Hello,

We patrol solar parks and warehouse perimeters at night, and our crews need a better view from above. Please design a quadcopter with a stabilised gimbal for our thermal and 30x zoom camera. We expect to take 40 a year.

The camera is 110 mm wide, 102 deep and 75 high and weighs 0.72 kg; allow 0.75 kg. It has a 1/4-20 UNC thread in its base and another in its top. Seen from the front these are 13 and 32 mm right of centre, and 22 and 14 mm behind the middle. It takes 9 to 36 V, 19 W, and sends its picture by Ethernet. It must look all round without ever unwinding, from 40° above the horizon to straight down, and stay level when the aircraft banks 40°. In level flight no undercarriage may show at or below the horizon. We zoom hard, so the picture must hold still.

We plan on 21 minutes of hovering at 1,000 W, from 22.2 V packs. Take-off mass must stay under 10 kg, with thrust of at least twice the weight. It flies from a pad 1.4 m square. Taken down with one small hand tool, the body must stand in a van bay 700 x 700 x 650 mm.

Crews land in the dark, so it must take a landing at three times its weight and a 30 N sideways knock at its highest point. Days reach 40 °C, and it will fly home through drizzle.

We sell at about £15,000 without the camera, so parts and labour should stay under £6,000. The builder is a small workshop that machines and prints. It cannot laminate carbon, and we won't pay for moulds.

Regards,
Operations, night patrol services

---

**Loads from the pad, the landing and the knock**

1. *Mass.* The budget is 7.6 kg. Skins that need no moulds may bring it to 8.7 kg (an estimate), so I size loads at 8.7 kg, or 85 N. A landing at three times that is 256 N, 128 N on each of two skids. I take 48 N of thrust per rotor, 192 N in all.

2. *Rotors.* Four 508 mm propellers stand 760 mm apart, 1,268 mm over the discs. Ideal hovering power is T^1.5/√(2ρA) = 559 W with A = 0.81 m². Propellers of 457 mm would need 621 W. Propellers of 610 mm would leave 15 mm each side of the pad. At 48 N a rotor needs 472 W ideally. The bought direct-drive motor peaks at 1.2 N·m and 5,500 rpm, 691 W, so the propeller must reach 68 % of ideal.

3. *Battery.* 1,000 W for 0.35 h is 350 Wh. With a fifth held back that makes 438 Wh. A 22 Ah pack holds 488 Wh.

**A dry hull without moulds**

4. *Shell.* Two plates with clamped tubes would be cheap, but leave the electronics in the drizzle. Laminated carbon needs moulds and skills the shop lacks. So the hull is two sintered PA12 shells with 1.4 mm walls, bonded at a lap. The hatch squeezes a 2 mm foam gasket to 1.45 mm.

5. *Arms.* Thrust gives 48 N x 342 mm = 16.4 N·m at the collar. A 1.1 mm nylon skin has about a tenth of the bending stiffness of a 22 x 20 mm carbon tube, so a tube is bonded inside. It sees 16.4 N·m / 331 mm³ = 50 MPa.

6. *Arm joint.* Folding hinges would flex the motor leads at every fold and leave gaps to seal. Instead each arm plugs in: a 31.95 mm spigot in a 32 mm aluminium socket, with an O-ring, a connector and an M5 thumb screw reached through the hatch. A key sits in one of two places according to the sense of rotation, and the other eye is blanked, so a wrong arm won't enter.

7. *Deck.* The sockets' inner ends stand on a 2 mm laminate deck, directly over two bulkheads. Thrust presses them down there with about 340 N.

8. *Mast.* It lifts the compass away from the battery leads. A 5 x 3 mm carbon core takes the 30 N knock at 285 MPa (3.05 N·m / 10.7 mm³).

**Legs that leave the picture**

9. *Layout.* A camera ahead of the nose cannot see behind. Under the belly it sees all round, but a fixed leg would stand about 250 mm from its pan axis. So the legs swing up 70°, which lifts each skid's axis to 379 mm; the camera's top is at 154 mm.

10. *Drive.* A landing puts 128 N x 171.5 mm = 22 N·m on each hinge. A servo would have to hold that. An M6 x 1 screw locks itself: the nut stands 30.6 mm from the hinge and takes 717 N, 421 N of it along the screw and the rest against the tower wall. The gear motor's 0.05 N·m gives about 42 N at a friction of 0.15, or 0.76 N·m at the 18 mm lever. I estimate that a leg needs about 0.5 N·m. The travel of 29.9 mm at 6 mm/s takes 5 s. Hall switches stop the nut 0.5 mm before each hard stop.

11. *Leg.* A 14 x 12 mm carbon tube carries the shank's bending, (51 N x 252 mm + 117 N x 12 mm) / 124 mm³ = 115 MPa below the solid knee.

**A picture that holds still at 30x**

12. *Mount.* The gimbal hangs from the upper of two plates, with eight silicone dampers squeezed between them. If dampers tear, the upper plate lands on the lower. A twist ring releases the gimbal by hand.

13. *Drives.* Half a degree of gear backlash would shift the aim 0.9 m at 100 m, so all axes are direct. One 55 mm drive serves pan, roll and tilt, rated 0.2 N·m and 0.24 peak. Reaching 180°/s in 0.1 s takes about 0.14 N·m in pan (0.0045 kg·m², estimated), and less in roll and tilt. Each has two preloaded 6801 bearings. Roll has the longest overhang and carries about 1.2 kg (estimated). There a hard landing loads the worse bearing with 35 N x 95 mm / 9.5 mm + 17 N = 367 N, against a static rating near 1 kN.

14. *Arms and balance.* A yoke needs a second side arm and bearing. A single arm needs neither; the camera sits 17 mm to one side to balance the tilt drive. The pan arm slides 5 mm each way and the camera shoe 8 mm. The controllers hold roll to 45° each way, and tilt to 45° up and 130° down. Beyond that, pins stop roll a little past 50° and keep tilt from turning full circle.

**Current, heat and leads**

15. Hovering draws 45 to 55 A, or 1,442 W / 22.2 V = 65 A with a parachute, and full thrust up to 170 A for ten seconds. The plug is rated 180 A and the main switch 200 A. Four 50 A controllers sit inside on a heat sink that closes a window under the tail, with its fins in outside air. Metal on a bare sintered rim would let drizzle in to them, so the sink stands on four bosses and squeezes a 2 mm foam gasket to 1.45 mm, as the hatch does. The video transmitter has its own fan. Motor leads run inside the arm tubes. Camera power, data and Ethernet pass through a 12-way slip ring and hollow shafts.

**Making 40 a year**

- Shells, hatch, arms, legs, mast, tray: sintered PA12. The tube bores open the arm and leg cells, so powder can leave.
- Deck, bulkheads, damper plates: routed phenolic laminate, with rounded inner corners and reliefs beside the tabs.
- Sockets, spigots, stator plates, rotor cups, coupling: turned aluminium. The hollow shaft's seats are turned in one chucking.
- Gimbal arms, rails, drive blocks, trunnions: milled aluminium, with pocket corners to suit a cutter.
- Beam cheeks, leg straps, gimbal arm covers: cut from aluminium sheet.
- Lenses: printed PETG, whose layers spread the light.
- Gimbal boards: coated with acrylic lacquer after soldering, with their plug contacts masked.
- Bought: motors, propellers, controllers, carbon tubes, bearings, slip ring, dampers, battery, radios.

**Assembly and service**

1. Build the leg beam with its drives and bolt it under the lower shell.
2. Load the deck with sockets, bulkheads, radios and flight controller; bond it in, then bond on the upper shell.
3. Fit the heat sink on its gasket from outside, and power board, switch and tray through the hatch. They come out the same way.
4. Plug in the arms, then fit mount, legs and gimbal.
5. Balance the camera, and swing every axis through by hand.
6. Fit battery and hatch, test that the arming button cuts the power, and fit the propellers last.

**Check against the brief**

- Payload 0.75 kg: met by the torque and bearing figures.
- 21 minutes at 1,000 W: missed with this pack and a parachute; the 1,000 W itself is to be tested. If 1,000 W holds at 7.6 kg, 8.7 kg would need about 1,225 W and take 429 of the 488 Wh. That leaves 12 %, not a fifth, and with a parachute 9.7 kg would need about 1,442 W and 505 Wh, more than the pack holds. So the pack must hold 505/0.8 = 631 Wh at the same weight. At 2.46 kg that is 257 Wh/kg, against 198 now, so I must check that such a pack can be had, fits the tray and gives 170 A.
- Under 10 kg: to be weighed. I estimate 8.7 kg, and 9.7 kg with a parachute, which leaves only 0.3 kg for errors.
- Thrust twice the weight: 192/85 = 2.26 on paper, but only 192/95 = 2.02 with a parachute; to be tested. Above 192/(2 x 9.81) = 9.79 kg it falls short. At 40 °C the air is 8 % thinner than at 15 °C, so at the same speed the ratio drops to 0.92 x 2.02 = 1.86: missed. Stronger motors must be chosen, and the 170 A worked out again.
- Pad 1.4 m: met, 1,268 mm.
- Van bay: met with the arms off, 618 x 602 x 585 mm. One 2.5 mm hex key opens the hatch and removes the propellers.
- View: the angles are met one at a time, with endless pan, 45° up, 130° down and 45° of roll. In a 40° bank, a view to the high side needs 90 + 40 = 130° to reach straight down; 90° would stop it 50° below the horizon. At 130° the camera shoe passes the roll arm by 74 - 70.7 = 3.3 mm with every trim against it, and the leads twist over 41 mm of shaft, which takes under 0.5 mm of slack. On the low side sideways views reach only 5° above the horizon, which misses the 40°. There hull and propellers would block more, so I ask the buyer whether 5° will do. Above about 25° the propellers, arms and raised skids cross the picture in some directions; I ask the buyer about that too. With its shoe fully back, the camera's corner passes the pan arm by only about 1.3 mm at full roll (estimated). With every trim against it, the corner rises √(77² + 59² + 43.5²) = 106 mm above the roll axis and hits that arm at 103 mm. At 37° up it also touches the roll arm, √(59² + 45²) = 74.2 mm against 74. So the trims must be shortened, and the swing by hand stays.
- Undercarriage out of view: met with the legs up, when its lowest part, the beam, is at 307 mm and the camera's top at 154 mm.
- Still picture: to be tested at full zoom.
- Camera supply: met, 0.9 A at the pack's 22.2 V, and six cells stay between 18 and 25.2 V.
- Hard landing and knock: the worked stresses are low for carbon tube; to be drop-tested at 9.7 kg, where the landing loads are 9.7/8.7, or 11 %, higher. The nylon knee, and a landing on one skid, which doubles the leg's load, must still be worked out.
- 40 °C: to be tested. I expect the video transmitter near 76 °C, so its maker's limit must be checked, and the pack's heating in the closed hull worked out.
- Drizzle: missed, because the leg drives rise into the hull through open wells in the belly. The wells need covers inside the hull. Their shape must still be worked out, as the main switch's leads cross the left well and the drives' own leads must get out. The hatch, arm joints and heat sink are sealed. The gimbal's leads fill less than a third of the two 9 mm grommets in the belly, so the gaps round them must be filled with soft silicone once the leads are in, as must those round the motor leads in the grommets on top of the arms. Each gimbal drive has only a 0.5 mm seam, so its boards are coated. The rotor motors are open. All of it is to be tested once the wells are covered.
- Cost: not costed; parts and labour must be added up against the £6,000 before release. Mould-free skins, three equal gimbal drives and bought motors keep it down; the parachute, the better pack and the stronger motors will raise it.
- Weakness: with four rotors, one failed motor brings it down. It needs a parachute that fires by itself and stops the rotors, with its lowest opening height worked out; its weight, about 1 kg (estimated), adds to the landing loads. The battery hatch fills most of the hull's top, so where the parachute sits and what takes its pull must still be settled.

The model that follows doesn't have the parachute, the better pack, the well covers, the stronger motors or the shorter trims yet. I hold back its release for these five, for the sums and costs still open, and for the buyer's answers on the view.

design.py (build123d, millimetres) builds the pieces and their assembly, and ends with product, the parts list, where each made piece names the folder of its shop programs. Its other words: bodies: what moves as one, the first standing still; joins: how the copies of a body hold; joints: a tree, each at 0 in the pose drawn; holds_by: the pair that keeps a setting, or hand, or load; lifted: off the floor for this move; stops: copies that meet at the end of a range; loops: pins that close a linkage; couples: gears, screws, belts and cables; cables: drawn only; order: each copy with the way it comes from, and how far; show: about six seconds of the product at work; along: threaded on before the wire is fixed; yearly: how many are made in a year; spec: the ratings, loads, sizes and flows of such a product; drives: what moves each axis; tools: tool points with their payload; balances: it walks, flies, swims or balances. Part 1 of 4:

FILE: design.py
"""Quadcopter with a monocoque shell, retracting skids and a thermal camera in a three-axis gimbal."""

import functools
import math

from build123d import *


X, Y, Z = Vector(1, 0, 0), Vector(0, 1, 0), Vector(0, 0, 1)
PITCH = {2: 0.4, 2.5: 0.45, 3: 0.5, 4: 0.7, 5: 0.8, 6: 1}
CLEAR = {2: 2.4, 2.5: 2.9, 3: 3.4, 4: 4.5, 5: 5.5}
HEAD_SEAT = {2.5: 5, 3: 6, 4: 8}
GLUE = 0.1  # bond line
DOWEL, DOWEL_SEAT, DOWEL_EYE = 3, 2.98, 3.1
PLATE = 2


def corners(x, y):
    return [(sx * x, sy * y) for sx in (1, -1) for sy in (1, -1)]


def circle_of(radius, count, start=0):
    return [(radius * math.cos(a), radius * math.sin(a)) for k in range(count) for a in [math.radians(start + 360 * k / count)]]


# ---------------------------------------------------------------- hull, about the middle of its seam
SEAM_Z = 424
HULL_X, HULL_Y, WALL = 170, 188, 1.4
PLAN_FULL = 0.61  # fullness of a quarter curve: 0.55 is an ellipse, 1 nearly a corner
CROWN, CROWN_FULL = 49, (0.7, 0.78)
BELLY, BELLY_FULL = 111, (0.58, 0.66)
ARM_ANGLES = (45, 135, 225, 315)
STUB_END = 190
STUB_ROWS = [(135, 42, -11), (158, 37, -5.5), (176, 32, -1.5), (STUB_END, 29, 0)]  # radius from the middle, size, drop
STUB_BOSS_D, STUB_BOSS_FROM = 42, 176
LAP_OUT, LAP_IN, LAP_H = (1.7, 2.2), 3.6, 5  # the lip leans in with the upper shell, 0.3 to 0.5 clear of it
DECK_Z, DECK_INSET, LEDGE_INSET = -22, 5, 10
BULKHEAD_Y, BULKHEAD_FOOT = 94, -88  # under the inner ends of the arm sockets
BULKHEAD_EDGE = [(69, BULKHEAD_FOOT), (118.5, -62), (144, -26)]
BULKHEAD_TOP, BULKHEAD_TABS, TAB_W = 134, (-35, 35), 20
PILOT_Z, PILOT_PORT_D, PILOT_LENS_D, PILOT_FLOOR, PILOT_BODY, PILOT_Y = -38, 26, 19, -170, 19, -154.5
PILOT_SHELF, PILOT_SCREWS = PILOT_Z - 12.5, [(-7.5, -118), (7.5, -118)]  # under the hatch
TAIL_Z, WHIP_X, WHIP_Y, BUTTON_Y = -44, 45, (163, 176), (167, 182)
TRUNK_HOLES = [(0, 0), (0, -45)]
TRUNK_SEATS, TRUNK_HOLE_D = [(-96, -92), (-108.5, -104.5)], 12  # wide enough for the plugs
SINK_AT, SINK_SLOPE, SINK, SINK_WINDOW, SINK_SCREWS = (0, 130, -86), 27.5, (112, 56), (90, 47), corners(51, 20)  # the motor controllers' heat sink under the tail
FIN_T, FIN_H, FIN_PITCH = 1.2, 12, 4.1
SINK_GAP, SINK_BOSS_D = 1.45, 7  # the sink stands on bosses, which set the squeeze of its gasket
ESC, ESC_X, ESC_SCREWS = (20, 44, 8), (33, -33, -11, 11), [(0, -15), (0, 15)]  # one for each arm

HATCH_X, HATCH_Y, HATCH_AT, HATCH_H = 90, 124, -11, 21
HATCH_FULL, HATCH_CORNER, HATCH_WALL = (0.68, 0.85), 2.2, 1.2
HATCH_SEAT, HATCH_Z, HATCH_RIM, HATCH_SLIDE = 33.55, 35, 11, 3.4
GASKET_INSETS, FINGER_LIP = (3, 7.5), (18, (96, 119), (46.5, 48.5))
HATCH_SCREWS, TONGUE_X = [(-45, 104.5), (45, 104.5)], 45
SPINE_FOOT = 9
SPINE_ROWS = [(-131, 22, 46), (-120, 27, 53.5), (-85, 33, 56.5), (-30, 43, 57.5), (30, 50, 56.2), (60, 52, 53)]  # y, half width, top
NOSE_LAMP_AT, NOSE_LAMP_ALONG, NOSE_LAMP_OUT = (60, -166, 25), (0.65, 0.665, 0.365), (0.19, -0.61, 0.77)
NOSE_LENS, NOSE_LENS_BACK, NOSE_LENS_TOP, NOSE_LENS_BOW = (58, 11), -8, 3.2, 4
LAMP_BOARD, LAMP_BOARD_T, LAMP_ROOM = (18, 10), 1, (16, 8, 2.5)

MAST_Y, MAST_Z, MAST_H = 135, 45, 106
MAST_FOOT, MAST_SEAT = 10.5, 36
MAST_CORE, MAST_PAD_D, DISH_SPOT = (3, 5), 30, 0.6  # tube 5 x 3
MAST_KEY, COMPASS_D, COMPASS_FLAT = (2, (7.3, 10), 3), 46, 20  # a tongue under the foot and a rib in the dish give the compass its heading
DISH_D, DISH_T, DOME_H, DISH_SCREWS = 67, 2.5, 6.5, circle_of(29, 4, 45)
MAST_STUD = [(1.6, -15), (4, -15, 0.7), (4, -2), (3.2, -2), (3.2, 0), (7, 0), (7, 1.5, 0.3), (3.9, 1.5), (3.9, 14, 0.3), (2.6, 14), (2.6, 2), (1.6, 2)]  # its flange takes the pull of the nut

# ---------------------------------------------------------------- arms: x outward from the collar
ROTOR = 380  # each motor from both middle planes
COLLAR_D, COLLAR_T = 58, 5
ARM_ROOT = STUB_END + COLLAR_T
ARM_L = ROTOR * math.sqrt(2) - ARM_ROOT
ARM_WALL, ARM_TIP_WALL, ARM_RIBS, RIB_T = 1.1, 2.6, (75, 140, 205), 4
SPAR, SPAR_Z, SPAR_X, SPAR_GRIP = (20, 22), 7, (-2.5, 282.5), 14  # tube 22 x 20, from the spigot to the motor's leads
ROOT_HOLES = [(9.5, -10, 11), (15.5, 0, 6)]  # y, z, diameter
# x, half width, keel, back, height of the widest line, fullness of back, flank and keel
ARM_ROWS = [(0, 28, -28, 28, 0, 0.55, 0.55, 0.55), (14, 26.5, -25.3, 26, 1, 0.55, 0.55, 0.55), (40, 21.5, -19, 23.5, 4.5, 0.57, 0.45, 0.36),
            (68, 17, -14.5, 21.5, 8, 0.6, 0.33, 0.18), (105, 15, -13, 20.5, 9, 0.62, 0.25, 0.12), (295, 14.5, -14, 20, 9, 0.62, 0.25, 0.12),
            (315, 14.5, -9.5, 20, 9, 0.62, 0.28, 0.14), (336, 14, 4.5, 20, 12, 0.62, 0.5, 0.4)]
POD_D, POD_Z, POD_BORE, POD_FLOOR = 47, (3, 23), 42, 5.5
LEAD_X, LEAD_Z, LEAD_HOLE_D = ARM_L - 50, 21, 10
TIP_LENS, TIP_LENS_Z, TIP_LENS_X = (20, 14, 9), 13, 20
MOTOR_SCREWS, MOTOR_SCREW_Z = circle_of(15, 4, 45), 14.5  # four M3 on a circle of 30
SEAT_T, SEAT_PILOT, MOTOR_PILOT_D = 3, 1.5, 11
LIMITER_D, LIMITER_FLANGE = 5, (7, 1)  # metal sleeves carry the motor screws' pull past the nylon
MOTOR_SEAT = [(11.5, -SEAT_PILOT, 0.3), (POD_BORE / 2 - GLUE, -SEAT_PILOT, 0.4), (POD_BORE / 2 - GLUE, 0), (POD_D / 2, 0), (POD_D / 2, SEAT_T, 0.4), (MOTOR_PILOT_D / 2 - 0.05, SEAT_T),
              (MOTOR_PILOT_D / 2 - 0.05, SEAT_T + 1.2, 0.3), (4, SEAT_T + 1.2), (4, SEAT_T - 1.2), (11.5, SEAT_T - 1.2)]
MOTOR_D, MOTOR_H, MOTOR_SHAFT, BELL_Z, CAP_Z = 48, 31.5, 4, 8.5, 24.5
PROP_HUB_D, PROP_HUB_T, PROP_SCREWS, PROP_PLATE_D = 27, 5, [(-9, 0), (9, 0)], 26
PROP_ANGLES = (-50, 50, -47, 45)
# radius, leading and trailing edge, their heights, thickness
BLADE_ROWS = [(9, 9, -9, 2.5, 2.5, 4.2), (22, 10, -10, 4, 1, 4.6), (36, 17, -16, 7.5, -2.5, 4.6), (55, 28, -19, 12, -5, 4.2), (75, 31, -19, 12.5, -4.8, 3.8),
              (110, 26, -17, 8, -2.8, 3.2), (160, 19, -14, 5.2, -0.2, 2.5), (210, 12, -11, 5, 1.8, 1.9), (242, 6, -9, 5.2, 3.5, 1.5), (254, 0, -8, 5.2, 4.4, 1.2)]

# the plug-in joint, z outward along the arm
JOINT_D, SOCKET_D, SOCKET_FLANGE_D, SOCKET_FLAT, SOCKET_FOOT = 32, 36, 49.5, 20, 14
SPIGOT_END, SPIGOT_WALL, SOCKET_FLOOR, SOCKET_END = -58, -51, -58.2, -66
SLEEVE_D, SLEEVE_BORE, SLEEVE_L, SLIT_W, SLIT_DEPTH = 43.4, 41, 16, 2.1, 5
CORD, SEAL_D, SEAL_DEPTH = 1.5, 34.3, 2
SPIGOT = [(0, SPIGOT_END), (JOINT_D / 2 - 0.025, SPIGOT_END, 1), (JOINT_D / 2 - 0.025, -COLLAR_T), (COLLAR_D / 2, -COLLAR_T, 0.4), (COLLAR_D / 2, 0, 0.4), (SLEEVE_D / 2, 0),
          (SLEEVE_D / 2, SLEEVE_L, 0.4), (SLEEVE_BORE / 2, SLEEVE_L, 0.3), (SLEEVE_BORE / 2, -3), (14.7, -3, 0.5), (14.7, SPIGOT_WALL), (0, SPIGOT_WALL)]
SOCKET = [(0, SOCKET_END), (SOCKET_FLANGE_D / 2, SOCKET_END), (SOCKET_FLANGE_D / 2, SPIGOT_END), (SOCKET_D / 2, SPIGOT_END), (SOCKET_D / 2, -COLLAR_T), (SEAL_D / 2, -COLLAR_T),
          (SEAL_D / 2, -COLLAR_T - SEAL_DEPTH), (JOINT_D / 2, -COLLAR_T - SEAL_DEPTH, 0.3), (JOINT_D / 2, SOCKET_FLOOR), (0, SOCKET_FLOOR)]
PLUG_AT, PLUG_D, PLUG_FLAT, PLUG_PLAY, PIN_L, LOCK_AT = (-6, 0), 14, 6, 0.05, 6, (9, 0)
KEY_L, KEY_OUT = 20, 13  # the key is 7 into its eye before the pins meet
KEYS = [(3, 10), (3, -10)]  # one for each sense of rotation; the other eye of a socket is blanked, so a wrong arm won't go in
PLUG_PINS = [(x, y, 3.5) for x, y in circle_of(3.3, 3, 180)] + [(x, y, 1) for x, y in circle_of(4.6, 3)[1:]]  # three phases and the lamp
SOCKET_SCREWS = [(-10.5, -62), (10.5, -62)]

# ---------------------------------------------------------------- landing gear, the side toward +x
HINGE, PIVOT_D = (126.5, 326), 6
PIN_R, BUSH_R = PIVOT_D / 2 - 0.01, PIVOT_D / 2 + 0.04  # the bush closes by 0.06 when it is pressed in
THIGH_ANGLE, SPLAY, RETRACT = 36, 23.5, 70
BEAM_Z, BEAM_GAP, CHEEK_T = (307, 328), 16, 3
CHEEK_SCREWS, CHEEK_EYE = [(80, 312), (80, 323), (66, 317.5)], (101, 318)
GEAR_SCREWS, GEAR_SUNK, CHANNEL_T, BACKING_T, GEAR_WELL = [(71, -8), (71, 8)], 5, 4, 5, (83.5, 134.5)
BLOCK_X, TOWER_Y, TOWER_TOP = (61, 87), 6, 367
FORK_ARM, FORK_L, FORK_ROOT, FORK_SLOT, FORK_IN, TRUNNION_Y = 18, 35, 9, 14.5, 8.5, 12
SCREW_X = HINGE[0] - FORK_ARM
NUT_D, NUT_PIN_D = 10, 4
NUT_DOWN = HINGE[1] + FORK_ARM * math.tan(math.radians(90 - THIGH_ANGLE))
NUT_UP = HINGE[1] + FORK_ARM * math.tan(math.radians(90 - THIGH_ANGLE - RETRACT))
OVERRUN = 0.5  # from each limit switch to the stop behind it
TOWER_ROOF, TOWER_FLOOR, TOWER_WALL = NUT_DOWN + OVERRUN + NUT_D / 2, NUT_UP - OVERRUN - NUT_D / 2, SCREW_X - NUT_D / 2 - 0.1
THRUST_Z, GEARMOTOR_PLATE_T, GEARMOTOR_SCREWS, TOWER_SCREWS = 358.8, 2.5, (-8, 8), (-13.5, 13.5)
SENSOR_LEAD = 3  # a limit switch trips so far ahead of its middle; it is slid along its window to set this, then bonded
SENSOR_X, SENSOR_Y, SENSOR_Z, MAGNET_Y = 94.5, -3, (NUT_UP - SENSOR_LEAD, NUT_DOWN + SENSOR_LEAD), 5.7
BARREL_NUT = [(0, -TRUNNION_Y), (NUT_PIN_D / 2, -TRUNNION_Y, 0.3), (NUT_PIN_D / 2, 0.2 - FORK_IN), (NUT_D / 2, 0.2 - FORK_IN, 0.3), (NUT_D / 2, FORK_IN - 0.2, 0.3),
              (NUT_PIN_D / 2, FORK_IN - 0.2), (NUT_PIN_D / 2, TRUNNION_Y, 0.3), (0, TRUNNION_Y)]
HUB_Z, HUB_BORE, HUB_DEPTH, SET_SCREW_Z = THRUST_Z + 1, 3.05, 5.6, 3.5
HUB_ROOM, SCREW_WAY, SCREW_FOOT, MAGNET_SEAT = 9.5, 6.1, 4.1, 3.05
LEAD_SCREW = [(0, -47.3), (1.98, -47.3, 0.3), (1.98, -43.7), (3, -43.7, 0.7), (3, -3), (2.3, -3), (2.3, -1), (3, -1), (3, 0), (4.5, 0, 0.2), (4.5, 6.1, 0.3), (0, 6.1)]  # M6
BUSH_D, BUSH_FLANGE = 8, BEAM_GAP - TRUNNION_Y - 0.1
BUSH = [(BUSH_R, -8), (BUSH_D / 2 + 0.03, -8, 0.3), (BUSH_D / 2 + 0.03, 0), (6, 0), (6, BUSH_FLANGE, 0.3), (BUSH_R, BUSH_FLANGE, 0.3)]
PIVOT_L = 2 * (BEAM_GAP + CHEEK_T)
PIVOT = [(0, -PIVOT_L - 2.5), (PIN_R, -PIVOT_L - 2.5, 0.4), (PIN_R, -PIVOT_L - 0.9), (2.5, -PIVOT_L - 0.9), (2.5, -PIVOT_L - 0.1), (PIN_R, -PIVOT_L - 0.1), (PIN_R, 0), (5, 0), (5, 2.5, 0.8),
         (1.5, 2.5), (1.5, 1), (0, 1)]
# along the thigh from the hinge, and outward
THIGH_FROM, TONGUE_END, TONGUE_Z, THIGH_SCREWS, STRAP_Z, STRAP_T = 17, 53, (-0.5, 8.5), (25, 45), -5, 2.5
# up the shank from the skid, and outward
SKID_AT, SKID_D, SKID_L, CAP_D, CAP_L = (298, 11), 12, 590, 22, 34  # tube 12 x 10
LEG_WALL, LEG_CELLS = 1.3, [(68, 126), (130, 188), (192, 252)]  # solid from there through the knee
LEG_SPAR, LEG_SPAR_Z, LEG_SPAR_X = (12, 14), -12, (58, 288)  # tube 14 x 12
LEG_ROWS = [(18, 14, -28.5, 6, -3, 0.62, 0.25, 0.12), (60, 14, -28.5, 6, -3, 0.62, 0.25, 0.12), (230, 14, -26, 6, -3, 0.62, 0.25, 0.12), (258, 14.5, -23, 4.5, -5, 0.66, 0.35, 0.25),
            (288, 15, -22.5, -3.5, -12.5, 0.85, 0.7, 0.7), (314, 15, -27.2, -9.8, -18.5, 0.95, 0.95, 0.95), (350, 15, -35, -17.6, -26.3, 0.95, 0.95, 0.95)]
FOOT_FROM, FOOT_END, FOOT_Z, FOOT_Y, FOOT_SCREW, FOOT_SPOT = 21, 55, (-7, 1), 9, 48, 5.2
FOOT_ROOM = 0.35  # of the sintered pocket over the clamp's tongue, in width and in thickness; glue fills it
CLAMP_D, CLAMP_Y, CLAMP_SLIT, CLAMP_LUG, CLAMP_SCREW_Z = 17, 20, (3, 4.6), (-1.5, 8), -14.5
SKID_COLLAR = [(SKID_D / 2 + 0.05, 0, 0.3), (9, 0, 0.5), (9, 6, 1), (SKID_D / 2 + 0.05, 6, 0.3)]

# ---------------------------------------------------------------- damped mount and coupling
HANGER_X, HANGER_POST, HANGER_Y, HANGER_HEAD = (70.5, 87), 77, 14, 10
HANGER_SCREWS, HANGER_FEET, HANGER_WINDOW = [(82.5, -3.5), (82.5, 3.5)], [(73.75, -10), (73.75, 10)], (18, 13)
LOWER_PLATE_Z, UPPER_PLATE_Z = 270, 294
DAMPERS, DAMPER_HOLE = corners(56, 20) + corners(38, 45), 8
COUPLING_Z, PLUG_Z, CONTACT_D, CONTACT_T, COUPLING_THREAD = 283, 264, 22, 6, (44, 1)
PLUG_SUNK, COUPLING_KEY_OUT, RING_THREAD_L = 13.5, 8, 5  # the key is in its eye before the ring's thread can start
COUPLING_SCREWS, COUPLING_KEY, PLUG_SCREWS = circle_of(14.25, 4, 45), (0, 14.5), circle_of(16.5, 3, 30)
COUPLING_SOCKET = [(CONTACT_D / 2 + 0.05, 0, 0.3), (21, 0, 0.3), (21, 3, 0.3), (18, 3), (18, 3.5), (17, 3.5), (17, 5.5), (18, 5.5),
                   (18, UPPER_PLATE_Z - COUPLING_Z, 0.5), (7, UPPER_PLATE_Z - COUPLING_Z, 0.5), (7, CONTACT_T), (CONTACT_D / 2 + 0.05, CONTACT_T)]
COUPLING_PLUG = [(10.25, PLUG_Z - COUPLING_Z, 0.3), (20.5, PLUG_Z - COUPLING_Z, 0.4), (20.5, -6.5), (22, -6.5, 0.7), (22, 0, 0.7), (CONTACT_D / 2 + 0.05, 0, 0.3),
                 (CONTACT_D / 2 + 0.05, -CONTACT_T), (10.25, -CONTACT_T)]
TWIST_RING = [(22, -RING_THREAD_L), (24.5, -RING_THREAD_L, 0.5), (24.5, 6, 0.5), (18.32, 6, 0.3), (18.32, 3, 0.4), (22.3, 3), (22.3, 0.5), (22, 0.5)]  # knurled outside

# ---------------------------------------------------------------- gimbal drive: z from its seam toward the fixed half
DRIVE_D, DRIVE_GAP, CUP_Z, CUP_FLOOR, CASE_Z, CASE_ROOF, CASE_END = 55, 0.25, -15, -10, 5, 19.5, 21.5
BEARING, BEARING_PLAY = (12, 21, 5), 0.07  # 6801, and its axial play
BEARING_Z, STATOR_Z, STATOR_D, MAGNET_Z, MAGNET_D = (-8.5, 1), (-8.5, -1.5), (25, 44), (-9, -1), (44.8, 50)
PILOT_D, PLATE_TOP, SHAFT_BORE, SHAFT_END, SHAFT_HEAD, SHAFT_THREAD = 51, 6, 8, 12.5, 14.5, (12, 0.75)
STATOR_PLATE = [(9, -9.5), (STATOR_D[0] / 2 - 0.03, -9.5, 0.4), (STATOR_D[0] / 2 - 0.03, STATOR_Z[1]), (13.5, STATOR_Z[1]), (13.5, DRIVE_GAP), (DRIVE_D / 2, DRIVE_GAP, 0.3), (DRIVE_D / 2, CASE_Z),
                (PILOT_D / 2 - 0.03, CASE_Z), (PILOT_D / 2 - 0.03, PLATE_TOP, 0.3), (BEARING[1] / 2 + 0.01, PLATE_TOP, 0.3), (BEARING[1] / 2 + 0.01, BEARING_Z[0]), (9, BEARING_Z[0])]
CUP = [(8.6, CUP_Z), (DRIVE_D / 2, CUP_Z, 0.5), (DRIVE_D / 2, -DRIVE_GAP, 0.3), (MAGNET_D[1] / 2 + 0.03, -DRIVE_GAP, 0.4), (MAGNET_D[1] / 2 + 0.03, MAGNET_Z[0]), (24.5, MAGNET_Z[0]), (24.5, CUP_FLOOR),
       (SHAFT_HEAD / 2, CUP_FLOOR), (SHAFT_HEAD / 2, CUP_Z + 1.5, 0.3), (8.6, CUP_Z + 1.5)]
SHAFT = [(SHAFT_BORE / 2, CUP_Z, 0.5), (8.5, CUP_Z), (8.5, CUP_Z + 1.5), (SHAFT_HEAD / 2 + 0.025, CUP_Z + 1.5), (SHAFT_HEAD / 2 + 0.025, BEARING_Z[0], 0.3), (6, BEARING_Z[0]), (6, 4.7), (5.45, 4.7),
         (5.45, 6), (6, 6), (6, 10, 0.5), (4.98, 10), (4.98, SHAFT_END), (SHAFT_BORE / 2, SHAFT_END, 0.3)]
SHAFT_NUT = [(6, 0), (7.5, 0, 0.3), (7.5, 3.8, 0.3), (6, 3.8)]
SPACER_L, PRELOAD = BEARING_Z[1] - BEARING_Z[0] - BEARING[2], 0.02  # the nut draws the inner rings home on the shorter spacer, which is faced to suit the play of its pair
SPACER = [(9.25, 0), (10.45, 0, 0.2), (10.45, SPACER_L, 0.2), (9.25, SPACER_L)]
INNER_SPACER_L = SPACER_L - BEARING_PLAY - PRELOAD
INNER_SPACER = [(6.03, 0), (7.25, 0, 0.2), (7.25, INNER_SPACER_L, 0.2), (6.03, INNER_SPACER_L)]
CUP_POCKETS, CUP_WEB = [(9.5, 24, 0, 54), (9.5, 19, 90, 26)], 1.3  # radii, direction and half angle; each has a twin opposite
PLATE_POCKETS, PLATE_WEB = [(13, 24, 0, 34), (17, 24, 90, 34)], 1.3
RETAINER_T, DRIVER_D, DRIVER_BORE, DRIVER_T, DRIVER_SCREWS = 2.5, 49, 16.5, 1.6, [(0, -14), (0, 14)]
DRIVER_IN, DRIVER_OUT, DRIVER_SERVICE = (16.6, -2.5), (-12.4, -1.6), (-15, 7.2)
CASE_SCREWS, CASE_SCREW_Z, EAR_R, NOTCH_R = circle_of(21.5, 4, 45), 17, 3.8, 4.4
LINK_SCREWS, PHASE_HOLE, PHASE_HOLE_D = corners(9, 21), (-20.5, 0), 3.4
LINK_W, LINK_T, COVER_T, LINK_POCKET, LINK_SEAT = 28, 10, 1, (6, 18), 2
TAIL_L, TAIL_TOP, TAIL_SCREWS, TAIL_WAY, LAP_FROM = 58, 15, [(42, -8.5), (42, 8.5)], 51.5, 29.5
TAIL_ROOF, CABLE_WAY, CASE_CHAMFER, TAIL_POCKETS = TAIL_TOP - 1.5, 7, 2.5, [(30, 38), (46, 56.5)]
HEAD_FRONT, HEAD_HALF, HEAD_STEP = -31.5, 28, 8
PORTS = [(-7.5, 18, 7), (15.5, 8, 5)]  # across, width, height
PORT_WAYS, STATUS_LAMP_Y, LEAD_HOLE = (-7.5, 13), 6.5, 2.5
PORT_Z, PORT_DEPTH, SLIP_RING_D, SLIP_RING_Z, SLIP_RING_L, SLIP_RING_STEM, BYPASS, BYPASS_D = 17, 5, 12.5, 13.5, 14, 9, (-8.7, 0), 2.8

# ---------------------------------------------------------------- gimbal links and camera
# The tilt axis lies so far ahead of the pan axis, and the camera so far beside the roll axis, that each drive has the centre of its load on its axis.
PAN_Z, GIMBAL_Z, GIMBAL_Y, ROLL_Y, TILT_X = 240, 112, -20, 99, -64.5  # from here on, y of roll arm, cradle and camera counts from the tilt axis
PAN_TRIM, ROLL_TRIM, HEIGHT_TRIM, CAMERA_TRIM = 5, 5, 3, 8  # for balancing, each way
LINER, LINER_T = (SHAFT_BORE + 2 * PAN_TRIM, SHAFT_BORE), 0.8  # the leads cross each sliding face in a lined slot
LINER_SEAT = [size + 2 * (LINER_T + GLUE) for size in LINER]
JAW_TOP, JAW_T = PAN_Z + CUP_Z, 8
DOVETAIL, DOVETAIL_H, DOVETAIL_LAND, DOVETAIL_PLAY = 17.5, 5, 0.8, 0.1
FLANK_SLOPE = math.tan(math.radians(30))
DOVETAIL_NECK = DOVETAIL - (DOVETAIL_H - DOVETAIL_LAND) * FLANK_SLOPE
DOVETAIL_GROOVE = DOVETAIL + DOVETAIL_PLAY + DOVETAIL_LAND * FLANK_SLOPE
PAN_ARM_TOP, PAN_LOCK_Z = JAW_TOP - DOVETAIL_H, JAW_TOP - 3.2
PAN_STOP_X, PAN_NOTCH_H = 13, 3.5  # a set screw in the right jaw stands in a closed notch of the slide
PAN_SLIDE_Y, PAN_SLIDE_SCREWS = (-26, 26), [(-9, -18), (8, -18), (-9.5, 18)]
PAN_LAP, ROLL_LAP, ROLL_FACE = GIMBAL_Y + ROLL_Y + CASE_Z, TILT_X - CASE_Z, ROLL_Y + CUP_Z
PAN_ARM_LINE = [(-30, PAN_ARM_TOP - LINK_T / 2), (34, PAN_ARM_TOP - LINK_T / 2), (PAN_LAP - LINK_T / 2, GIMBAL_Z + 62), (PAN_LAP - LINK_T / 2, GIMBAL_Z + LAP_FROM)]
PAN_NOSE_T, PAN_NOSE_Y = 5, (-11, 14)  # the camera's corner swings under the arm's thin nose
PAN_WAY_TIP, PAN_WAY_TIP_D, PAN_SEAT = -4, 3.2, 2.5  # the cable way tapers with it
ROLL_ARM_LINE = [(58, ROLL_FACE - LINK_T / 2), (-46, ROLL_FACE - LINK_T / 2), (ROLL_LAP + LINK_T / 2, 60), (ROLL_LAP + LINK_T / 2, LAP_FROM)]
PAN_COVER_SCREWS = [(-27, PAN_ARM_TOP - PAN_NOSE_T / 2), (PAN_ARM_LINE[3][0], GIMBAL_Z + 34)]
ROLL_COVER_SCREWS = [(45, ROLL_ARM_LINE[0][1]), (ROLL_ARM_LINE[3][0], 34)]
ROLL_STOPS, TILT_STOP, STOP_PIN_L = [(x, GIMBAL_Z + 8.5) for x in (-38, 38)], GIMBAL_Z + 35, 24
CAMERA, CAMERA_AT, LENS_X, LENS_Z = (110, 102, 75), (17, 0, GIMBAL_Z - 33), (-27.2, 27.2), 43
CAMERA_TOP = CAMERA_AT[2] + CAMERA[2]
CAMERA_PORTS, JACK_X, PORTS_Z = {"control": (-40, 14, 6), "Ethernet": (-18, 12, 6), "HDMI": (4, 8, 4), "USB": (24, 14, 7)}, 44, GIMBAL_Z - CAMERA_AT[2]  # in its back
POST_X = (TILT_X - CUP_Z, TILT_X - CUP_Z + LINK_T)
POST_MID, POST_KEY, POST_POCKET, POST_NOTCH, POST_SCREW_Z = sum(POST_X) / 2, 9, (20, 28, 8), 6, GIMBAL_Z - 10
POST_SUNK, POST_HOLLOW = 6.5, (GIMBAL_Z - 43, GIMBAL_Z - 29)
RAIL_Y, RAIL_Z, RAIL_END, RAIL_FLOOR, RAIL_STEP, RAIL_EYE = 15, (CAMERA_AT[2] - 24, CAMERA_AT[2] - 6), 62, 1.5, 7, 2.5
RAIL_SCREWS = [(y, RAIL_Z[0] + 7) for y in (-8, 8)]
SHOE_X, SHOE_Y, SHOE_Z, SHOE_POCKET, SHOE_LOCK_Z = 30, (-46, 30), RAIL_Z[1] - DOVETAIL_H, 8, RAIL_Z[1] - 2.5
SHOE_SLOT, SHOE_STOP_Y, SHOE_STOP_L = (2 * CAMERA_TRIM + 4, 4.4), -9, 16  # the stop screw reaches 3 into this closed slot
CAMERA_SCREWS, CAMERA_HOLE, CAMERA_HEAD, CAMERA_SUNK = [(SHOE_X, 22), (49, 14)], 6.6, 11, 2  # 1/4-20 UNC, below and above
TOP_RAIL_T, TOP_RAIL_END, TOP_PLATE_FROM, TOP_PLATE_Y = 8, 59, 16, 40
GRILLE_H, GRILLE_X, TRIM_BAR = 6, range(-42, 43, 4), [(19, 8), (23, 11), (53, 11), (53, 8), (47, 6)]  # under the lenses

# ---------------------------------------------------------------- on the deck
DECK_TOP = SEAM_Z + DECK_Z + PLATE
BATTERY, BATTERY_Y, STRAP_Y, STRAP_W = (91, 200, 61), -4, (-48, 40), 20
TRAY_SCREWS, DECK_NUT_SEAT = corners(53, 87), 4.2
SWITCH, SWITCH_AT, SWITCH_SCREWS, SWITCH_POSTS = (48, 64, 8), (-82, 0), [(-70, -27), (-70, 27)], [(-92, 14), (-92, 24)]
BATTERY_SOCKET_AT, BATTERY_PLUG, BATTERY_POLE = (-68, 0), (15, 33), 8.5
# the power board lies in the belly, under the battery tray, with all its screws and plugs facing the hatch
POWER_BOARD, POWER_BOARD_T, POWER_Z, POWER_SCREWS = (90, 90), 2, 350, corners(40, 40)
PACK_POSTS, PACK_HOLE = [(-12, 14), (8, 21)], 5.2  # plus and minus
ESC_FEED_X, ESC_FEED_Y, ESC_POLE = (28, -28, -10, 10), 38, 3.7
PLUGS = {"rear right lamp": (40, 29), "rear left lamp": (-40, 29), "front left lamp": (-40, -28), "front right lamp": (40, -28), "right leg": (40, -19), "left leg": (-40, -19),
         "flight power": (40, 14), "flight signals": (40, -3), "right lamp": (30, -40), "left lamp": (-30, -40), "video": (21, -40), "gimbal": (5, -39.5), "camera": (-14, -40)}
FLIGHT_AT, FLIGHT_CONTROLLER, GEL_T = (92, 0), (44, 85, 13), 3
RADIOS = {"Telemetry radio": ((-30, 135), (53, 28, 11)), "Control receiver": ((32, 135), (42, 22, 9)), "Video transmitter": ((52, -137), (46, 26, 12))}
RADIO_PAD = (36, 18, 1)
VIDEO_GROOVE, VIDEO_GROOVE_PITCH, VIDEO_GROOVES = (2, 4), 3, 7  # the video transmitter is bought with a finned lid and a fan on it
VIDEO_FAN, VIDEO_FAN_WAY = (25, 25, 6), (12, 23)


# ================================================================ features that many pieces share
BASE = (Align.CENTER, Align.CENTER, Align.MIN)
CUT = Mode.SUBTRACT


def facing(at, way=Z):
    """A place whose z points along way."""
    return Plane(tuple(at), z_dir=way).location


def at_z(points, z):
    return [(x, y, z) for x, y in points]


def post(points, way, d, length, mode=Mode.ADD):
    with Locations(*[facing(p, way) for p in points]):
        Cylinder(d / 2, length, align=BASE, mode=mode)


def drill(points, way, d, depth):
    post(points, way, d, depth, CUT)


def tap(points, way, d, depth):
    """A blind thread, with the drill's run-out under it."""
    drill(points, way, d, depth)
    drill(points, way, d - PITCH[d], depth + 2 * PITCH[d])


def counterbore(points, way, d, through, sunk):
    drill(points, way, CLEAR[d], through)
    drill(points, way, HEAD_SEAT[d], sunk)


def countersink(points, way, d, through):
    drill(points, way, CLEAR[d], through)
    with Locations(*[facing(p, way) for p in points]):
        Cone(1.12 * d, CLEAR[d] / 2, 1.12 * d - CLEAR[d] / 2, align=BASE, mode=CUT)


def block(x, y, z, mode=Mode.ADD):
    """A box between two values on each axis."""
    with Locations((min(x), min(y), min(z))):
        Box(*[max(v) - min(v) for v in (x, y, z)], align=Align.MIN, mode=mode)


def both(v):
    return -v, v


def outline(points, plane=Plane.XY):
    """A polygon; a third number rounds that corner."""
    with BuildSketch() as sketch:
        with BuildLine():
            Polyline(*[p[:2] for p in points], close=True)
        make_face()
        for p in points:
            if len(p) > 2:
                fillet(sketch.vertices().sort_by_distance(p[:2])[0], p[2])
    return plane * sketch.sketch


def mirrored(half):
    """The points of a half outline, followed by their mirror images across x = 0."""
    return half + [(-p[0], *p[1:]) for p in half[::-1]]


def rounded_box(x, y, radius, z=0):
    return outline([(x[0], y[0], radius), (x[1], y[0], radius), (x[1], y[1], radius), (x[0], y[1], radius)], Plane.XY.offset(z))


def slot(length, width, plane=Plane.XY):
    with BuildSketch(plane) as sketch:
        SlotOverall(length, width)
    return sketch.sketch


def sectors(pockets, z):
    """Pockets between two radii, each with its twin opposite."""
    with BuildSketch(Plane.XY.offset(z)) as sketch:
        for inner, outer, way, half in pockets:
            for middle in (way, way + 180):
                arcs = [[(X * r).rotate(Axis.Z, middle + a) for a in (-half, 0, half)] for r in (inner, outer)]
                with BuildLine():
                    for points in arcs:
                        ThreePointArc(*points)
                    for end in (0, 2):
                        Line(arcs[0][end], arcs[1][end])
                make_face()
        fillet(sketch.vertices(), 2.6)
    return sketch.sketch


def flatted(d, flat, at=(0, 0, 0), radius=1.6):
    """A circle with a flat toward -x."""
    with BuildSketch(Plane(at)) as sketch:
        Circle(d / 2)
        with Locations((-flat, 0)):
            Rectangle(d, d, align=(Align.MAX, Align.CENTER), mode=CUT)
        fillet([v for v in sketch.vertices() if v.X < 0], radius)
    return sketch.sketch


def track(line, width, plane=Plane.XY):
    """A slot that follows a line of points."""
    with BuildSketch(plane) as sketch:
        for a, b in zip(line, line[1:]):
            with Locations(tuple((Vector(a) + Vector(b)) / 2)):
                SlotCenterToCenter(math.dist(a, b), width, rotation=math.degrees(math.atan2(b[1] - a[1], b[0] - a[0])))
    return sketch.sketch


def band(line, width, radius, plane=Plane.XY):
    """A strip of even width along a line of points, with square ends and rounded bends."""
    ways = [(Vector(b) - Vector(a)).normalized().rotate(Axis.Z, 90) for a, b in zip(line, line[1:])]
    out = [ways[0], *[(p + q) / (1 + p.dot(q)) for p, q in zip(ways, ways[1:])], ways[-1]]
    sides = [[(*tuple(Vector(p) + n * side * width / 2)[:2], *([radius] if 0 < k < len(ways) else [])) for k, (p, n) in enumerate(zip(line, out))] for side in (1, -1)]
    return outline(sides[0] + sides[1][::-1], plane)


def chamfered(profile):
    """A half section's points (radius, z), each third number worked out as a chamfer."""
    points = []
    for before, p, after in zip(profile[-1:] + profile, profile, profile[1:] + profile[:1]):
        if len(p) == 2:
            points.append(p)
        else:
            points += [tuple(round(v + (w - v) * p[2] / math.dist(p[:2], q[:2]), 4) for v, w in zip(p[:2], q)) for q in (before, after)]
    return points


def half_section(profile):
    return outline(chamfered(profile), Plane.XZ)


def turned(profile):
    with BuildPart() as piece:
        revolve(half_section(profile), Axis.Z)
    return piece.part


def ring(bore, d, length, z=0):
    return turned([(bore / 2, z), (d / 2, z), (d / 2, z + length), (bore / 2, z + length)])


def oval(a, b, z=0, y=0, full=PLAN_FULL, weight=1):
    """The plan of the hull or the hatch: four quarter curves."""
    quarters = [Edge.make_bezier(*[(sx * a * u, y + sy * b * v, z) for u, v in [(1, 0), (1, full), (full, 1), (0, 1)]], weights=[1, weight, weight, 1]) for sx, sy in corners(1, 1)]
    return Face(Wire(quarters))


def dome(a, b, height, side, z=0, y=0, full=PLAN_FULL, weight=1):
    """An oval plan carried up (or down) along a quarter curve."""
    rise = [(1, 0), (1, side[0]), (side[1], 1), (0, 1)]
    plan = [(1, 0, 1), (1, full, weight), (full, 1, weight), (0, 1, 1)]
    skin = [Face.make_bezier_surface([[(sx * a * u * s, y + sy * b * v * s, z + height * h) for s, h in rise] for u, v, _ in plan], [[w] * 4 for *_, w in plan]) for sx, sy in corners(1, 1)]
    return Solid(Shell([*skin, oval(a, b, z, y, full, weight)])).fix()


def even(rows, count):
    """Rows at even steps, on curves that pass through the given ones and never overshoot them."""
    steps = [b[0] - a[0] for a, b in zip(rows, rows[1:])]
    rates = [[(v - u) / h for u, v in zip(a, b)] for a, b, h in zip(rows, rows[1:], steps)]
    slopes = [rates[0], *([2 * p * q / (p + q) if p * q > 0 else 0 for p, q in zip(a, b)] for a, b in zip(rates, rates[1:])), rates[-1]]
    for i in range(count):
        s, k = i * sum(steps) / (count - 1), 0
        while k < len(steps) - 1 and s > steps[k]:
            s, k = s - steps[k], k + 1
        t, h = s / steps[k], steps[k]
        yield [(1 + 2 * t) * (1 - t) ** 2 * a + t * (1 - t) ** 2 * h * p + t * t * (3 - 2 * t) * b + t * t * (t - 1) * h * q for a, b, p, q in zip(rows[k], rows[k + 1], slopes[k], slopes[k + 1])]


def keeled(x, half, low, high, mid, back, flank, keel):
    """The section of an arm or leg: a round back over a V keel."""
    quarters = [[(0, high), (back * half, high), (half, mid + back * (high - mid)), (half, mid)], [(half, mid), (half, mid + flank * (low - mid)), (keel * half, low), (0, low)]]
    return Face(Wire([Edge.make_bezier(*[(x, side * y, z) for y, z in q[::side]]) for side in (1, -1) for q in quarters[::side]]))


def limb_sections(rows, wall=0, span=(-math.inf, math.inf)):
    """The outer sections of a limb, or with a wall those of the room inside it."""
    return [keeled(x, half - wall, low + wall * (1.8 - 1.4 * min(keel, 0.55)), high - wall, mid, back, flank, keel)
            for x, half, low, high, mid, back, flank, keel in even(rows, 22) if span[0] <= x <= span[1]]


def hatch_plan(grow, z, y=HATCH_AT):
    return oval(HATCH_X + grow, HATCH_Y + grow, z, y, 1, HATCH_CORNER)


def nose_lamp_plane(side):
    flip = lambda v: Vector(side * v[0], v[1], v[2])
    out = flip(NOSE_LAMP_OUT).normalized()
    return Plane(flip(NOSE_LAMP_AT), x_dir=flip(NOSE_LAMP_ALONG) - out * out.dot(flip(NOSE_LAMP_ALONG)), z_dir=out)


def leaning(x, z, angle):
    """A place in the legs' plane whose x is turned from +x toward +z."""
    return Pos(x, 0, z) * Rot(0, -angle, 0)


THIGH = leaning(*HINGE, THIGH_ANGLE - 90)  # x down the thigh, z outward
SHANK = leaning(*SKID_AT, 90 + SPLAY) * Rot(180, 0, 0)  # x up the shank, z outward
ARM_WAYS = [X.rotate(Axis.Z, a) for a in ARM_ANGLES]
SOCKET_HOLES = [tuple(Vector(ARM_ROOT + along, across).rotate(Axis.Z, a))[:2] for a in ARM_ANGLES for across, along in SOCKET_SCREWS]
SINK_PLANE = Plane(SINK_AT, x_dir=X, z_dir=Z.rotate(Axis.X, SINK_SLOPE))  # z inward
GEAR_HOLES = [(side * x, side * y) for side in (1, -1) for x, y in GEAR_SCREWS]


# ================================================================ hull
def stubs(side):
    """The four flared arm roots, above (1) or below (-1) the seam."""
    with BuildPart() as stub:
        loft([Face(Wire.make_circle(r, Plane((x, 0, z), x_dir=(0, 0, -side), z_dir=X))) for x, r, z in STUB_ROWS])
        split(bisect_by=Plane.XY, keep=Keep.TOP if side > 0 else Keep.BOTTOM)
    return [stub.part.rotate(Axis.Z, a) for a in ARM_ANGLES]


def at_roots(radius, d, length):
    for way in ARM_WAYS:
        drill([way * radius], way, d, length)


def bulkhead_bed(y):
    """The rib that a bulkhead's edge is bonded to."""
    foot, bilge, side = [(x + GLUE, z) for x, z in BULKHEAD_EDGE]
    with BuildPart(mode=Mode.PRIVATE) as bed:
        with BuildSketch(Plane.XZ.offset(-y)):
            with BuildLine():
                ThreePointArc(foot, bilge, side)
                Polyline(side, (HULL_X, side[1]), (HULL_X, -BELLY), (0, -BELLY), (0, foot[1]), foot)
            make_face()
            mirror(about=Plane.YZ)
        extrude(amount=2.5, both=True)
    return bed.part


def make_lower_shell():
    half_beam, roof = BEAM_GAP + CHEEK_T + 0.3, BEAM_Z[1] - SEAM_Z
    with BuildPart() as room:
        add(dome(HULL_X - WALL, HULL_Y - WALL, WALL - BELLY, BELLY_FULL))
        for z, inset, height in ((DECK_Z - 2.5, LEDGE_INSET, 2.5), (-3, LAP_IN, 3)):  # ledge for the deck, foot of the lap
            extrude(oval(HULL_X + 5, HULL_Y + 5, z) - oval(HULL_X - inset, HULL_Y - inset, z), height, dir=Z, mode=CUT)
        at_roots(STUB_BOSS_FROM, STUB_BOSS_D, 20)
        for y in both(BULKHEAD_Y):
            add(bulkhead_bed(y), mode=CUT)
            block(both(BULKHEAD_EDGE[2][0] + 0.3), (y - 1.3, y + 1.3), (DECK_Z - 3, DECK_Z + 1))
        block(both(GEAR_WELL[1]), both(half_beam + 3.2), (-BELLY, roof + CHANNEL_T), CUT)  # channel for the beam
        drill([(0, PILOT_FLOOR + 3, PILOT_Z)], -Y, PILOT_PORT_D + 4, 25)
        drill(at_z(PILOT_SCREWS, PILOT_SHELF), -Z, 7, 50)
        drill([(x, WHIP_Y[0], TAIL_Z) for x in both(WHIP_X)], Y, 16, 20)
        drill([(0, BUTTON_Y[0], TAIL_Z)], Y, 22, 20)
        drill([(*TRUNK_HOLES[1], TRUNK_SEATS[1][1])], -Z, TRUNK_HOLE_D + 8, 10)
        drill(at_z(POWER_SCREWS, POWER_Z - SEAM_Z), -Z, 8, 40)
    with BuildPart() as shell:
        add([dome(HULL_X, HULL_Y, -BELLY, BELLY_FULL), *stubs(-1)])
        extrude(SINK_PLANE * rounded_box(both(SINK[0] / 2 + 1), both(SINK[1] / 2 + 1), 3), 16, dir=SINK_PLANE.z_dir)
        post([SINK_PLANE.from_local_coords(p) for p in at_z(SINK_SCREWS, 1)], -SINK_PLANE.z_dir, SINK_BOSS_D, 1 + SINK_GAP)
        add(room.part, mode=CUT)
        with BuildPart() as lap:
            loft([oval(HULL_X - inset, HULL_Y - inset, z) for inset, z in zip(LAP_OUT, (0, LAP_H))])
            extrude(oval(HULL_X - LAP_IN, HULL_Y - LAP_IN), LAP_H, dir=Z, mode=CUT)
            at_roots(STUB_BOSS_FROM - 5, STUB_BOSS_D + 2, 20)
        post([(x, WHIP_Y[0] + 1, TAIL_Z) for x in both(WHIP_X)], Y, 13, WHIP_Y[1] - WHIP_Y[0] - 1)
        post([(0, BUTTON_Y[0] + 1, TAIL_Z)], Y, 18, BUTTON_Y[1] - BUTTON_Y[0] - 1)
        at_roots(STUB_BOSS_FROM - 5, SOCKET_D + 2 * GLUE, 25)
        block(both(GEAR_WELL[1] - 1), both(half_beam), (-BELLY - 1, roof), CUT)
        for side in (1, -1):  # wells for the leg drives, room for the cheeks' screw heads
            block((side * (CHEEK_SCREWS[2][0] - 3.5), side * (CHEEK_SCREWS[1][0] + 3.5)), both(half_beam + 1.7), (-BELLY - 1, roof - 1.5), CUT)
            block([side * x for x in GEAR_WELL], both(half_beam), (roof - 1, -65), CUT)
        drill(at_z(GEAR_HOLES, roof), Z, CLEAR[4], CHANNEL_T)
        for (x, y), (low, high) in zip(TRUNK_HOLES, TRUNK_SEATS):
            drill([(x, y, low)], Z, TRUNK_HOLE_D, high - low)
        drill([(*TRUNK_HOLES[1], TRUNK_SEATS[1][0])], -Z, TRUNK_HOLE_D + 4, 5)
        extrude(SINK_PLANE * rounded_box(both(SINK_WINDOW[0] / 2), both(SINK_WINDOW[1] / 2), 3), 16, dir=SINK_PLANE.z_dir, mode=CUT)
        for seats, way in ((at_z(POWER_SCREWS, POWER_Z - SEAM_Z), -Z), ([SINK_PLANE.from_local_coords(p) for p in at_z(SINK_SCREWS, -SINK_GAP)], SINK_PLANE.z_dir)):  # heat-set inserts M3
            drill(seats, way, 4, 4)
            drill(seats, way, CLEAR[3], 6)
        drill([(0, PILOT_FLOOR, PILOT_Z)], -Y, PILOT_PORT_D, 25)
        drill([(0, PILOT_FLOOR + 3, PILOT_Z)], -Y, PILOT_LENS_D + 1, 5)
        drill(at_z(PILOT_SCREWS, PILOT_SHELF), -Z, 2.2, 9)
        drill([(x, WHIP_Y[0], TAIL_Z) for x in both(WHIP_X)], Y, 6.4, 20)
        drill([(0, BUTTON_Y[0], TAIL_Z)], Y, 12.4, 20)
    return shell.part


def make_upper_shell():
    ledge = HATCH_SEAT - 2.5
    with BuildPart() as room:
        add(dome(HULL_X - WALL, HULL_Y - WALL, CROWN - WALL, CROWN_FULL))
        at_roots(STUB_BOSS_FROM, STUB_BOSS_D, 20)
        extrude(oval(HATCH_X + 2.4, HATCH_Y + 2.4 + HATCH_SLIDE / 2, ledge, HATCH_AT + HATCH_SLIDE / 2, 1, HATCH_CORNER), 20, dir=Z, mode=CUT)
        drill(at_z(HATCH_SCREWS, ledge - 3), Z, 9, 4)
        drill([(0, MAST_Y, MAST_SEAT)], Z, MAST_PAD_D, 15)
    with BuildPart() as shell:
        add([dome(HULL_X, HULL_Y, CROWN, CROWN_FULL), *stubs(1)])
        add(room.part, mode=CUT)
        at_roots(STUB_BOSS_FROM - 5, SOCKET_D + 2 * GLUE, 25)
        extrude(oval(HATCH_X + 0.4, HATCH_Y + 0.4 + HATCH_SLIDE / 2, HATCH_SEAT, HATCH_AT + HATCH_SLIDE / 2, 1, HATCH_CORNER), 20, dir=Z, mode=CUT)
        extrude(hatch_plan(-HATCH_RIM, ledge - 0.5), 5, dir=Z, mode=CUT)
        post(at_z(HATCH_SCREWS, HATCH_SEAT), Z, 7, HATCH_Z - HATCH_SEAT)
        drill(at_z(HATCH_SCREWS, HATCH_Z), -Z, 4, 4)  # heat-set inserts M3
        drill(at_z(HATCH_SCREWS, HATCH_Z), -Z, CLEAR[3], 8)
        post([(0, MAST_Y, MAST_SEAT + 1)], Z, 2 * MAST_FOOT + 1, MAST_Z - MAST_SEAT - 1)
        drill([(0, MAST_Y, MAST_Z)], -Z, 8.3, 10)
        block(both(MAST_KEY[0] + GLUE), (MAST_Y + MAST_KEY[1][0] - 0.3, MAST_Y + MAST_FOOT + 1), (MAST_Z - MAST_KEY[2] - 0.3, MAST_Z), CUT)
        for side in (1, -1):
            extrude(slot(NOSE_LENS[0] + 2 * GLUE, NOSE_LENS[1] + 2 * GLUE, nose_lamp_plane(side).offset(NOSE_LENS_BACK - 2)), 15, mode=CUT)
    return shell.part


def spine_section(y, half, top):
    flank = [(1.25 * half, top - SPINE_FOOT), (0.95 * half, top - 1), (half, top), (0, top)]
    return Face(Wire([*[Edge.make_bezier(*[(side * x, y, z) for x, z in flank]) for side in (1, -1)], Edge.make_line(*[(x, y, top - SPINE_FOOT) for x in both(flank[0][0])])]))

def make_hatch():
    front, under = HATCH_AT - HATCH_Y + HATCH_RIM, HATCH_SEAT - 2.6
    with BuildPart() as room:
        add(dome(HATCH_X - HATCH_WALL, HATCH_Y - HATCH_WALL, HATCH_H - HATCH_WALL, HATCH_FULL, HATCH_Z, HATCH_AT, 1, HATCH_CORNER))
        loft([spine_section(y, half - 2 * HATCH_WALL, top - 1.2 * HATCH_WALL) for y, half, top in even(SPINE_ROWS, 16) if SPINE_ROWS[1][0] < y < SPINE_ROWS[-2][0]])
        extrude(hatch_plan(2, HATCH_Z) - hatch_plan(-HATCH_RIM - 3, HATCH_Z), 1.8, dir=Z, mode=CUT)  # flange over the gasket
        drill(at_z(HATCH_SCREWS, HATCH_Z), Z, 10.4, 20)
    with BuildPart() as hatch:
        add(dome(HATCH_X, HATCH_Y, HATCH_H, HATCH_FULL, HATCH_Z, HATCH_AT, 1, HATCH_CORNER))
        loft([spine_section(*row) for row in even(SPINE_ROWS, 16)])
        half, along, (low, high) = FINGER_LIP
        extrude(rounded_box(both(half), along, 6, low), high - low, dir=Z)
        add(room.part, mode=CUT)
        for x in both(TONGUE_X):  # ramped tongues that slide under the front ledge
            extrude(outline([(front + 1, HATCH_Z + 1), (front + 1, under), (front - 1, under), (front - 2.6, under - 0.7), (front - 2.6, under - 2.4), (front + 4, under - 2.4), (front + 4, HATCH_Z + 1)],
                            Plane.YZ.offset(x)), 8, both=True)
        drill(at_z(HATCH_SCREWS, HATCH_Z), Z, CLEAR[3], 20)
        drill(at_z(HATCH_SCREWS, HATCH_Z + 3.5), Z, 7.5, 20)
    return hatch.part


def make_hatch_gasket():
    with BuildPart() as gasket:
        for inset, mode in zip(GASKET_INSETS, (Mode.ADD, CUT)):
            arcs = [Edge.make_three_point_arc(*[e @ ((k + t) / 6) for t in (0, 0.5, 1)]) for e in hatch_plan(-inset, 0).edges() for k in range(6)]
            extrude(Face(Wire(arcs)), PLATE, dir=Z, mode=mode)
        for x, y in HATCH_SCREWS:
            extrude(rounded_box((x - 7, x + 7), (y - 2, y + 7), 3.5), PLATE, dir=Z)
            extrude(rounded_box((x - 4, x + 4), (y - 12, y + 4), 3.5), PLATE, dir=Z, mode=CUT)
    return gasket.part


def make_nose_lens():
    length, width = NOSE_LENS
    with BuildPart() as lens:
        extrude(slot(length, width, Plane.XY.offset(NOSE_LENS_BACK)), 20)
        radius = length**2 / (8 * NOSE_LENS_BOW)
        post([(0, -width, NOSE_LENS_TOP - radius)], Y, 2 * radius, 2 * width, Mode.INTERSECT)
        fillet([e for e in lens.edges() if e.bounding_box().min.Z > NOSE_LENS_BACK + 1], 2.5)
        extrude(slot(*LAMP_ROOM[:2], Plane.XY.offset(NOSE_LENS_BACK)), LAMP_ROOM[2], mode=CUT)
    return lens.part


def make_tip_lens():
    with BuildPart() as lens:
        extrude(slot(*TIP_LENS[:2]), TIP_LENS[2])
        fillet(lens.edges().group_by(Axis.Z)[-1], 5)
        extrude(slot(*LAMP_ROOM[:2]), LAMP_ROOM[2], mode=CUT)
    return lens.part


def make_lamp_board():
    with BuildPart() as board:
        extrude(slot(*LAMP_BOARD), LAMP_BOARD_T)
    return board.part


def make_mast():
    with BuildPart() as mast:
        with BuildSketch(Plane.XZ):
            with BuildLine():
                Bezier((MAST_FOOT, 0), (MAST_FOOT, 2), (6, 4), (5.8, 10))
                Line((5.8, 10), (5.3, 10.5))
                Bezier((5.3, 10.5), (5.2, 22), (2.1, 55), (4, MAST_H))
                Polyline((4, MAST_H), (DISH_D / 2 - 1, MAST_H), (DISH_D / 2, MAST_H + 1), (DISH_D / 2, MAST_H + DISH_T), (0, MAST_H + DISH_T), (0, 0), (MAST_FOOT, 0))
            make_face()
        revolve(axis=Axis.Z)
        block(both(MAST_KEY[0]), MAST_KEY[1], (-MAST_KEY[2], 0))
        block((-COMPASS_FLAT - GLUE, -COMPASS_FLAT - 1.5), both(9), (MAST_H + DISH_T, MAST_H + DISH_T + 2))
        drill([(0, 0, 0)], Z, MAST_CORE[1] + 2 * GLUE, MAST_H + DISH_T)
        for radius, height, *_ in (MAST_STUD[6], MAST_STUD[8]):
            drill([(0, 0, 0)], Z, 2 * (radius + GLUE), height + GLUE)
        drill(at_z(DISH_SCREWS, MAST_H), Z, 2.5, DISH_T)
        drill(at_z(DISH_SCREWS, MAST_H), Z, 4.6, DISH_SPOT)
    return mast.part


def make_antenna_cover():
    with BuildPart() as cover:
        Cylinder(DISH_D / 2, DOME_H, align=BASE)
        fillet(cover.edges().sort_by(Axis.Z)[-1], 2.5)
        with Locations((0, 0, DOME_H)):
            Cone(22, 12, 0.8, align=BASE)
        drill([(0, 0, 0)], Z, 50, DOME_H - 1.5)
        drill(at_z(DISH_SCREWS, 0), Z, 1.7, DOME_H - 1.3)
    return cover.part


def make_mast_stud():
    return turned(MAST_STUD)


def make_deck():
    with BuildPart() as deck:
        extrude(oval(HULL_X - DECK_INSET, HULL_Y - DECK_INSET), PLATE, dir=Z)
        with PolarLocations(STUB_BOSS_FROM - 1.5, 4, ARM_ANGLES[0]):
            Box(20, 120, 10, align=(Align.MIN, Align.CENTER, Align.CENTER), mode=CUT)
        windows = [((-57, 57), (-74, 70)), ((-30, 30), (156, 168)), ((-24, 24), (-168, -103)), ((-60, 60), (101, 121)), ((34, 62), (-122, -103)), ((-72, -32), (-152, -103)),
                   ((-104, -80), (6, 32)), ((-104, -80), (-32, -4))]
        windows += [([side * u for u in x], y) for side in (1, -1) for x, y in (((63, 112), (42, 76)), ((63, 112), (-76, -42)), ((120, 152), (-48, 48)), ((120, 146), (55, 76)), ((120, 146), (-76, -55)))]
        for x, y in windows:
            extrude(rounded_box(x, y, 5), PLATE, dir=Z, mode=CUT)
        for x in BULKHEAD_TABS:
            for y in both(BULKHEAD_Y):
                extrude(slot(TAB_W + 3, PLATE + 0.2, Plane((x, y, 0))), PLATE, mode=CUT)
        drill(at_z(SOCKET_HOLES, 0), Z, CLEAR[3], PLATE)
        drill(at_z(TRAY_SCREWS + SWITCH_SCREWS, 0), Z, DECK_NUT_SEAT, PLATE)
    return deck.part


def make_bulkhead():
    foot, bilge, side = BULKHEAD_EDGE
    with BuildPart() as bulkhead:
        with BuildSketch():
            with BuildLine():
                ThreePointArc(foot, bilge, side)
                tab = BULKHEAD_TABS[1]
                Polyline(side, (BULKHEAD_TOP, side[1]), (BULKHEAD_TOP - 4, DECK_Z), (tab + TAB_W / 2, DECK_Z), (tab + TAB_W / 2, DECK_Z + PLATE), (tab - TAB_W / 2, DECK_Z + PLATE),
                         (tab - TAB_W / 2, DECK_Z), (0, DECK_Z), (0, foot[1]), foot)
            make_face()
            with Locations((tab - TAB_W / 2 - 1, DECK_Z - 0.3), (tab + TAB_W / 2 + 1, DECK_Z - 0.3)):  # reliefs for the cutter
                Circle(1.1, mode=CUT)
            add([outline([(3, -78, 5), (66, -78, 12), (66, -34, 8), (3, -34, 5)]), outline([(76, -74, 4), (120, -40, 3), (76, -40, 5)])], mode=CUT)
            mirror(about=Plane.YZ)
        extrude(amount=PLATE, dir=Z)
    return bulkhead.part


def make_battery_tray():
    x, y = BATTERY[0] / 2, BATTERY[1] / 2 + 0.5
    with BuildPart() as tray:
        extrude(rounded_box(both(x), (BATTERY_Y - y - 2.5, BATTERY_Y + y + 2.5), 3), PLATE, dir=Z)
        for side in (1, -1):  # end stops, side lips, and rails that bridge the deck's opening outside the straps
            block((side * (x + 1.5), side * (x + 3.5)), both(TRAY_SCREWS[0][1]), (0, 9))
            block(both(30), (BATTERY_Y + side * y, BATTERY_Y + side * (y + 2.5)), (0, 14))
            for along in (-80, -12, 64):
                block((side * (x - 2), side * (x + 2.5)), (along - 2, along + 18), (0, PLATE))
                block((side * (x + 0.5), side * (x + 2.5)), (along - 2, along + 18), (0, 8))
        for u, v in TRAY_SCREWS:
            extrude(track([(0.8 * u, v), (u, v)], 11), PLATE, dir=Z)
        for low, high in ((-90, -62), (-34, 26), (54, 82)):
            extrude(rounded_box(both(34), (low, high), 6), PLATE, dir=Z, mode=CUT)
        countersink(at_z(TRAY_SCREWS, PLATE), -Z, 3, PLATE)
    return tray.part
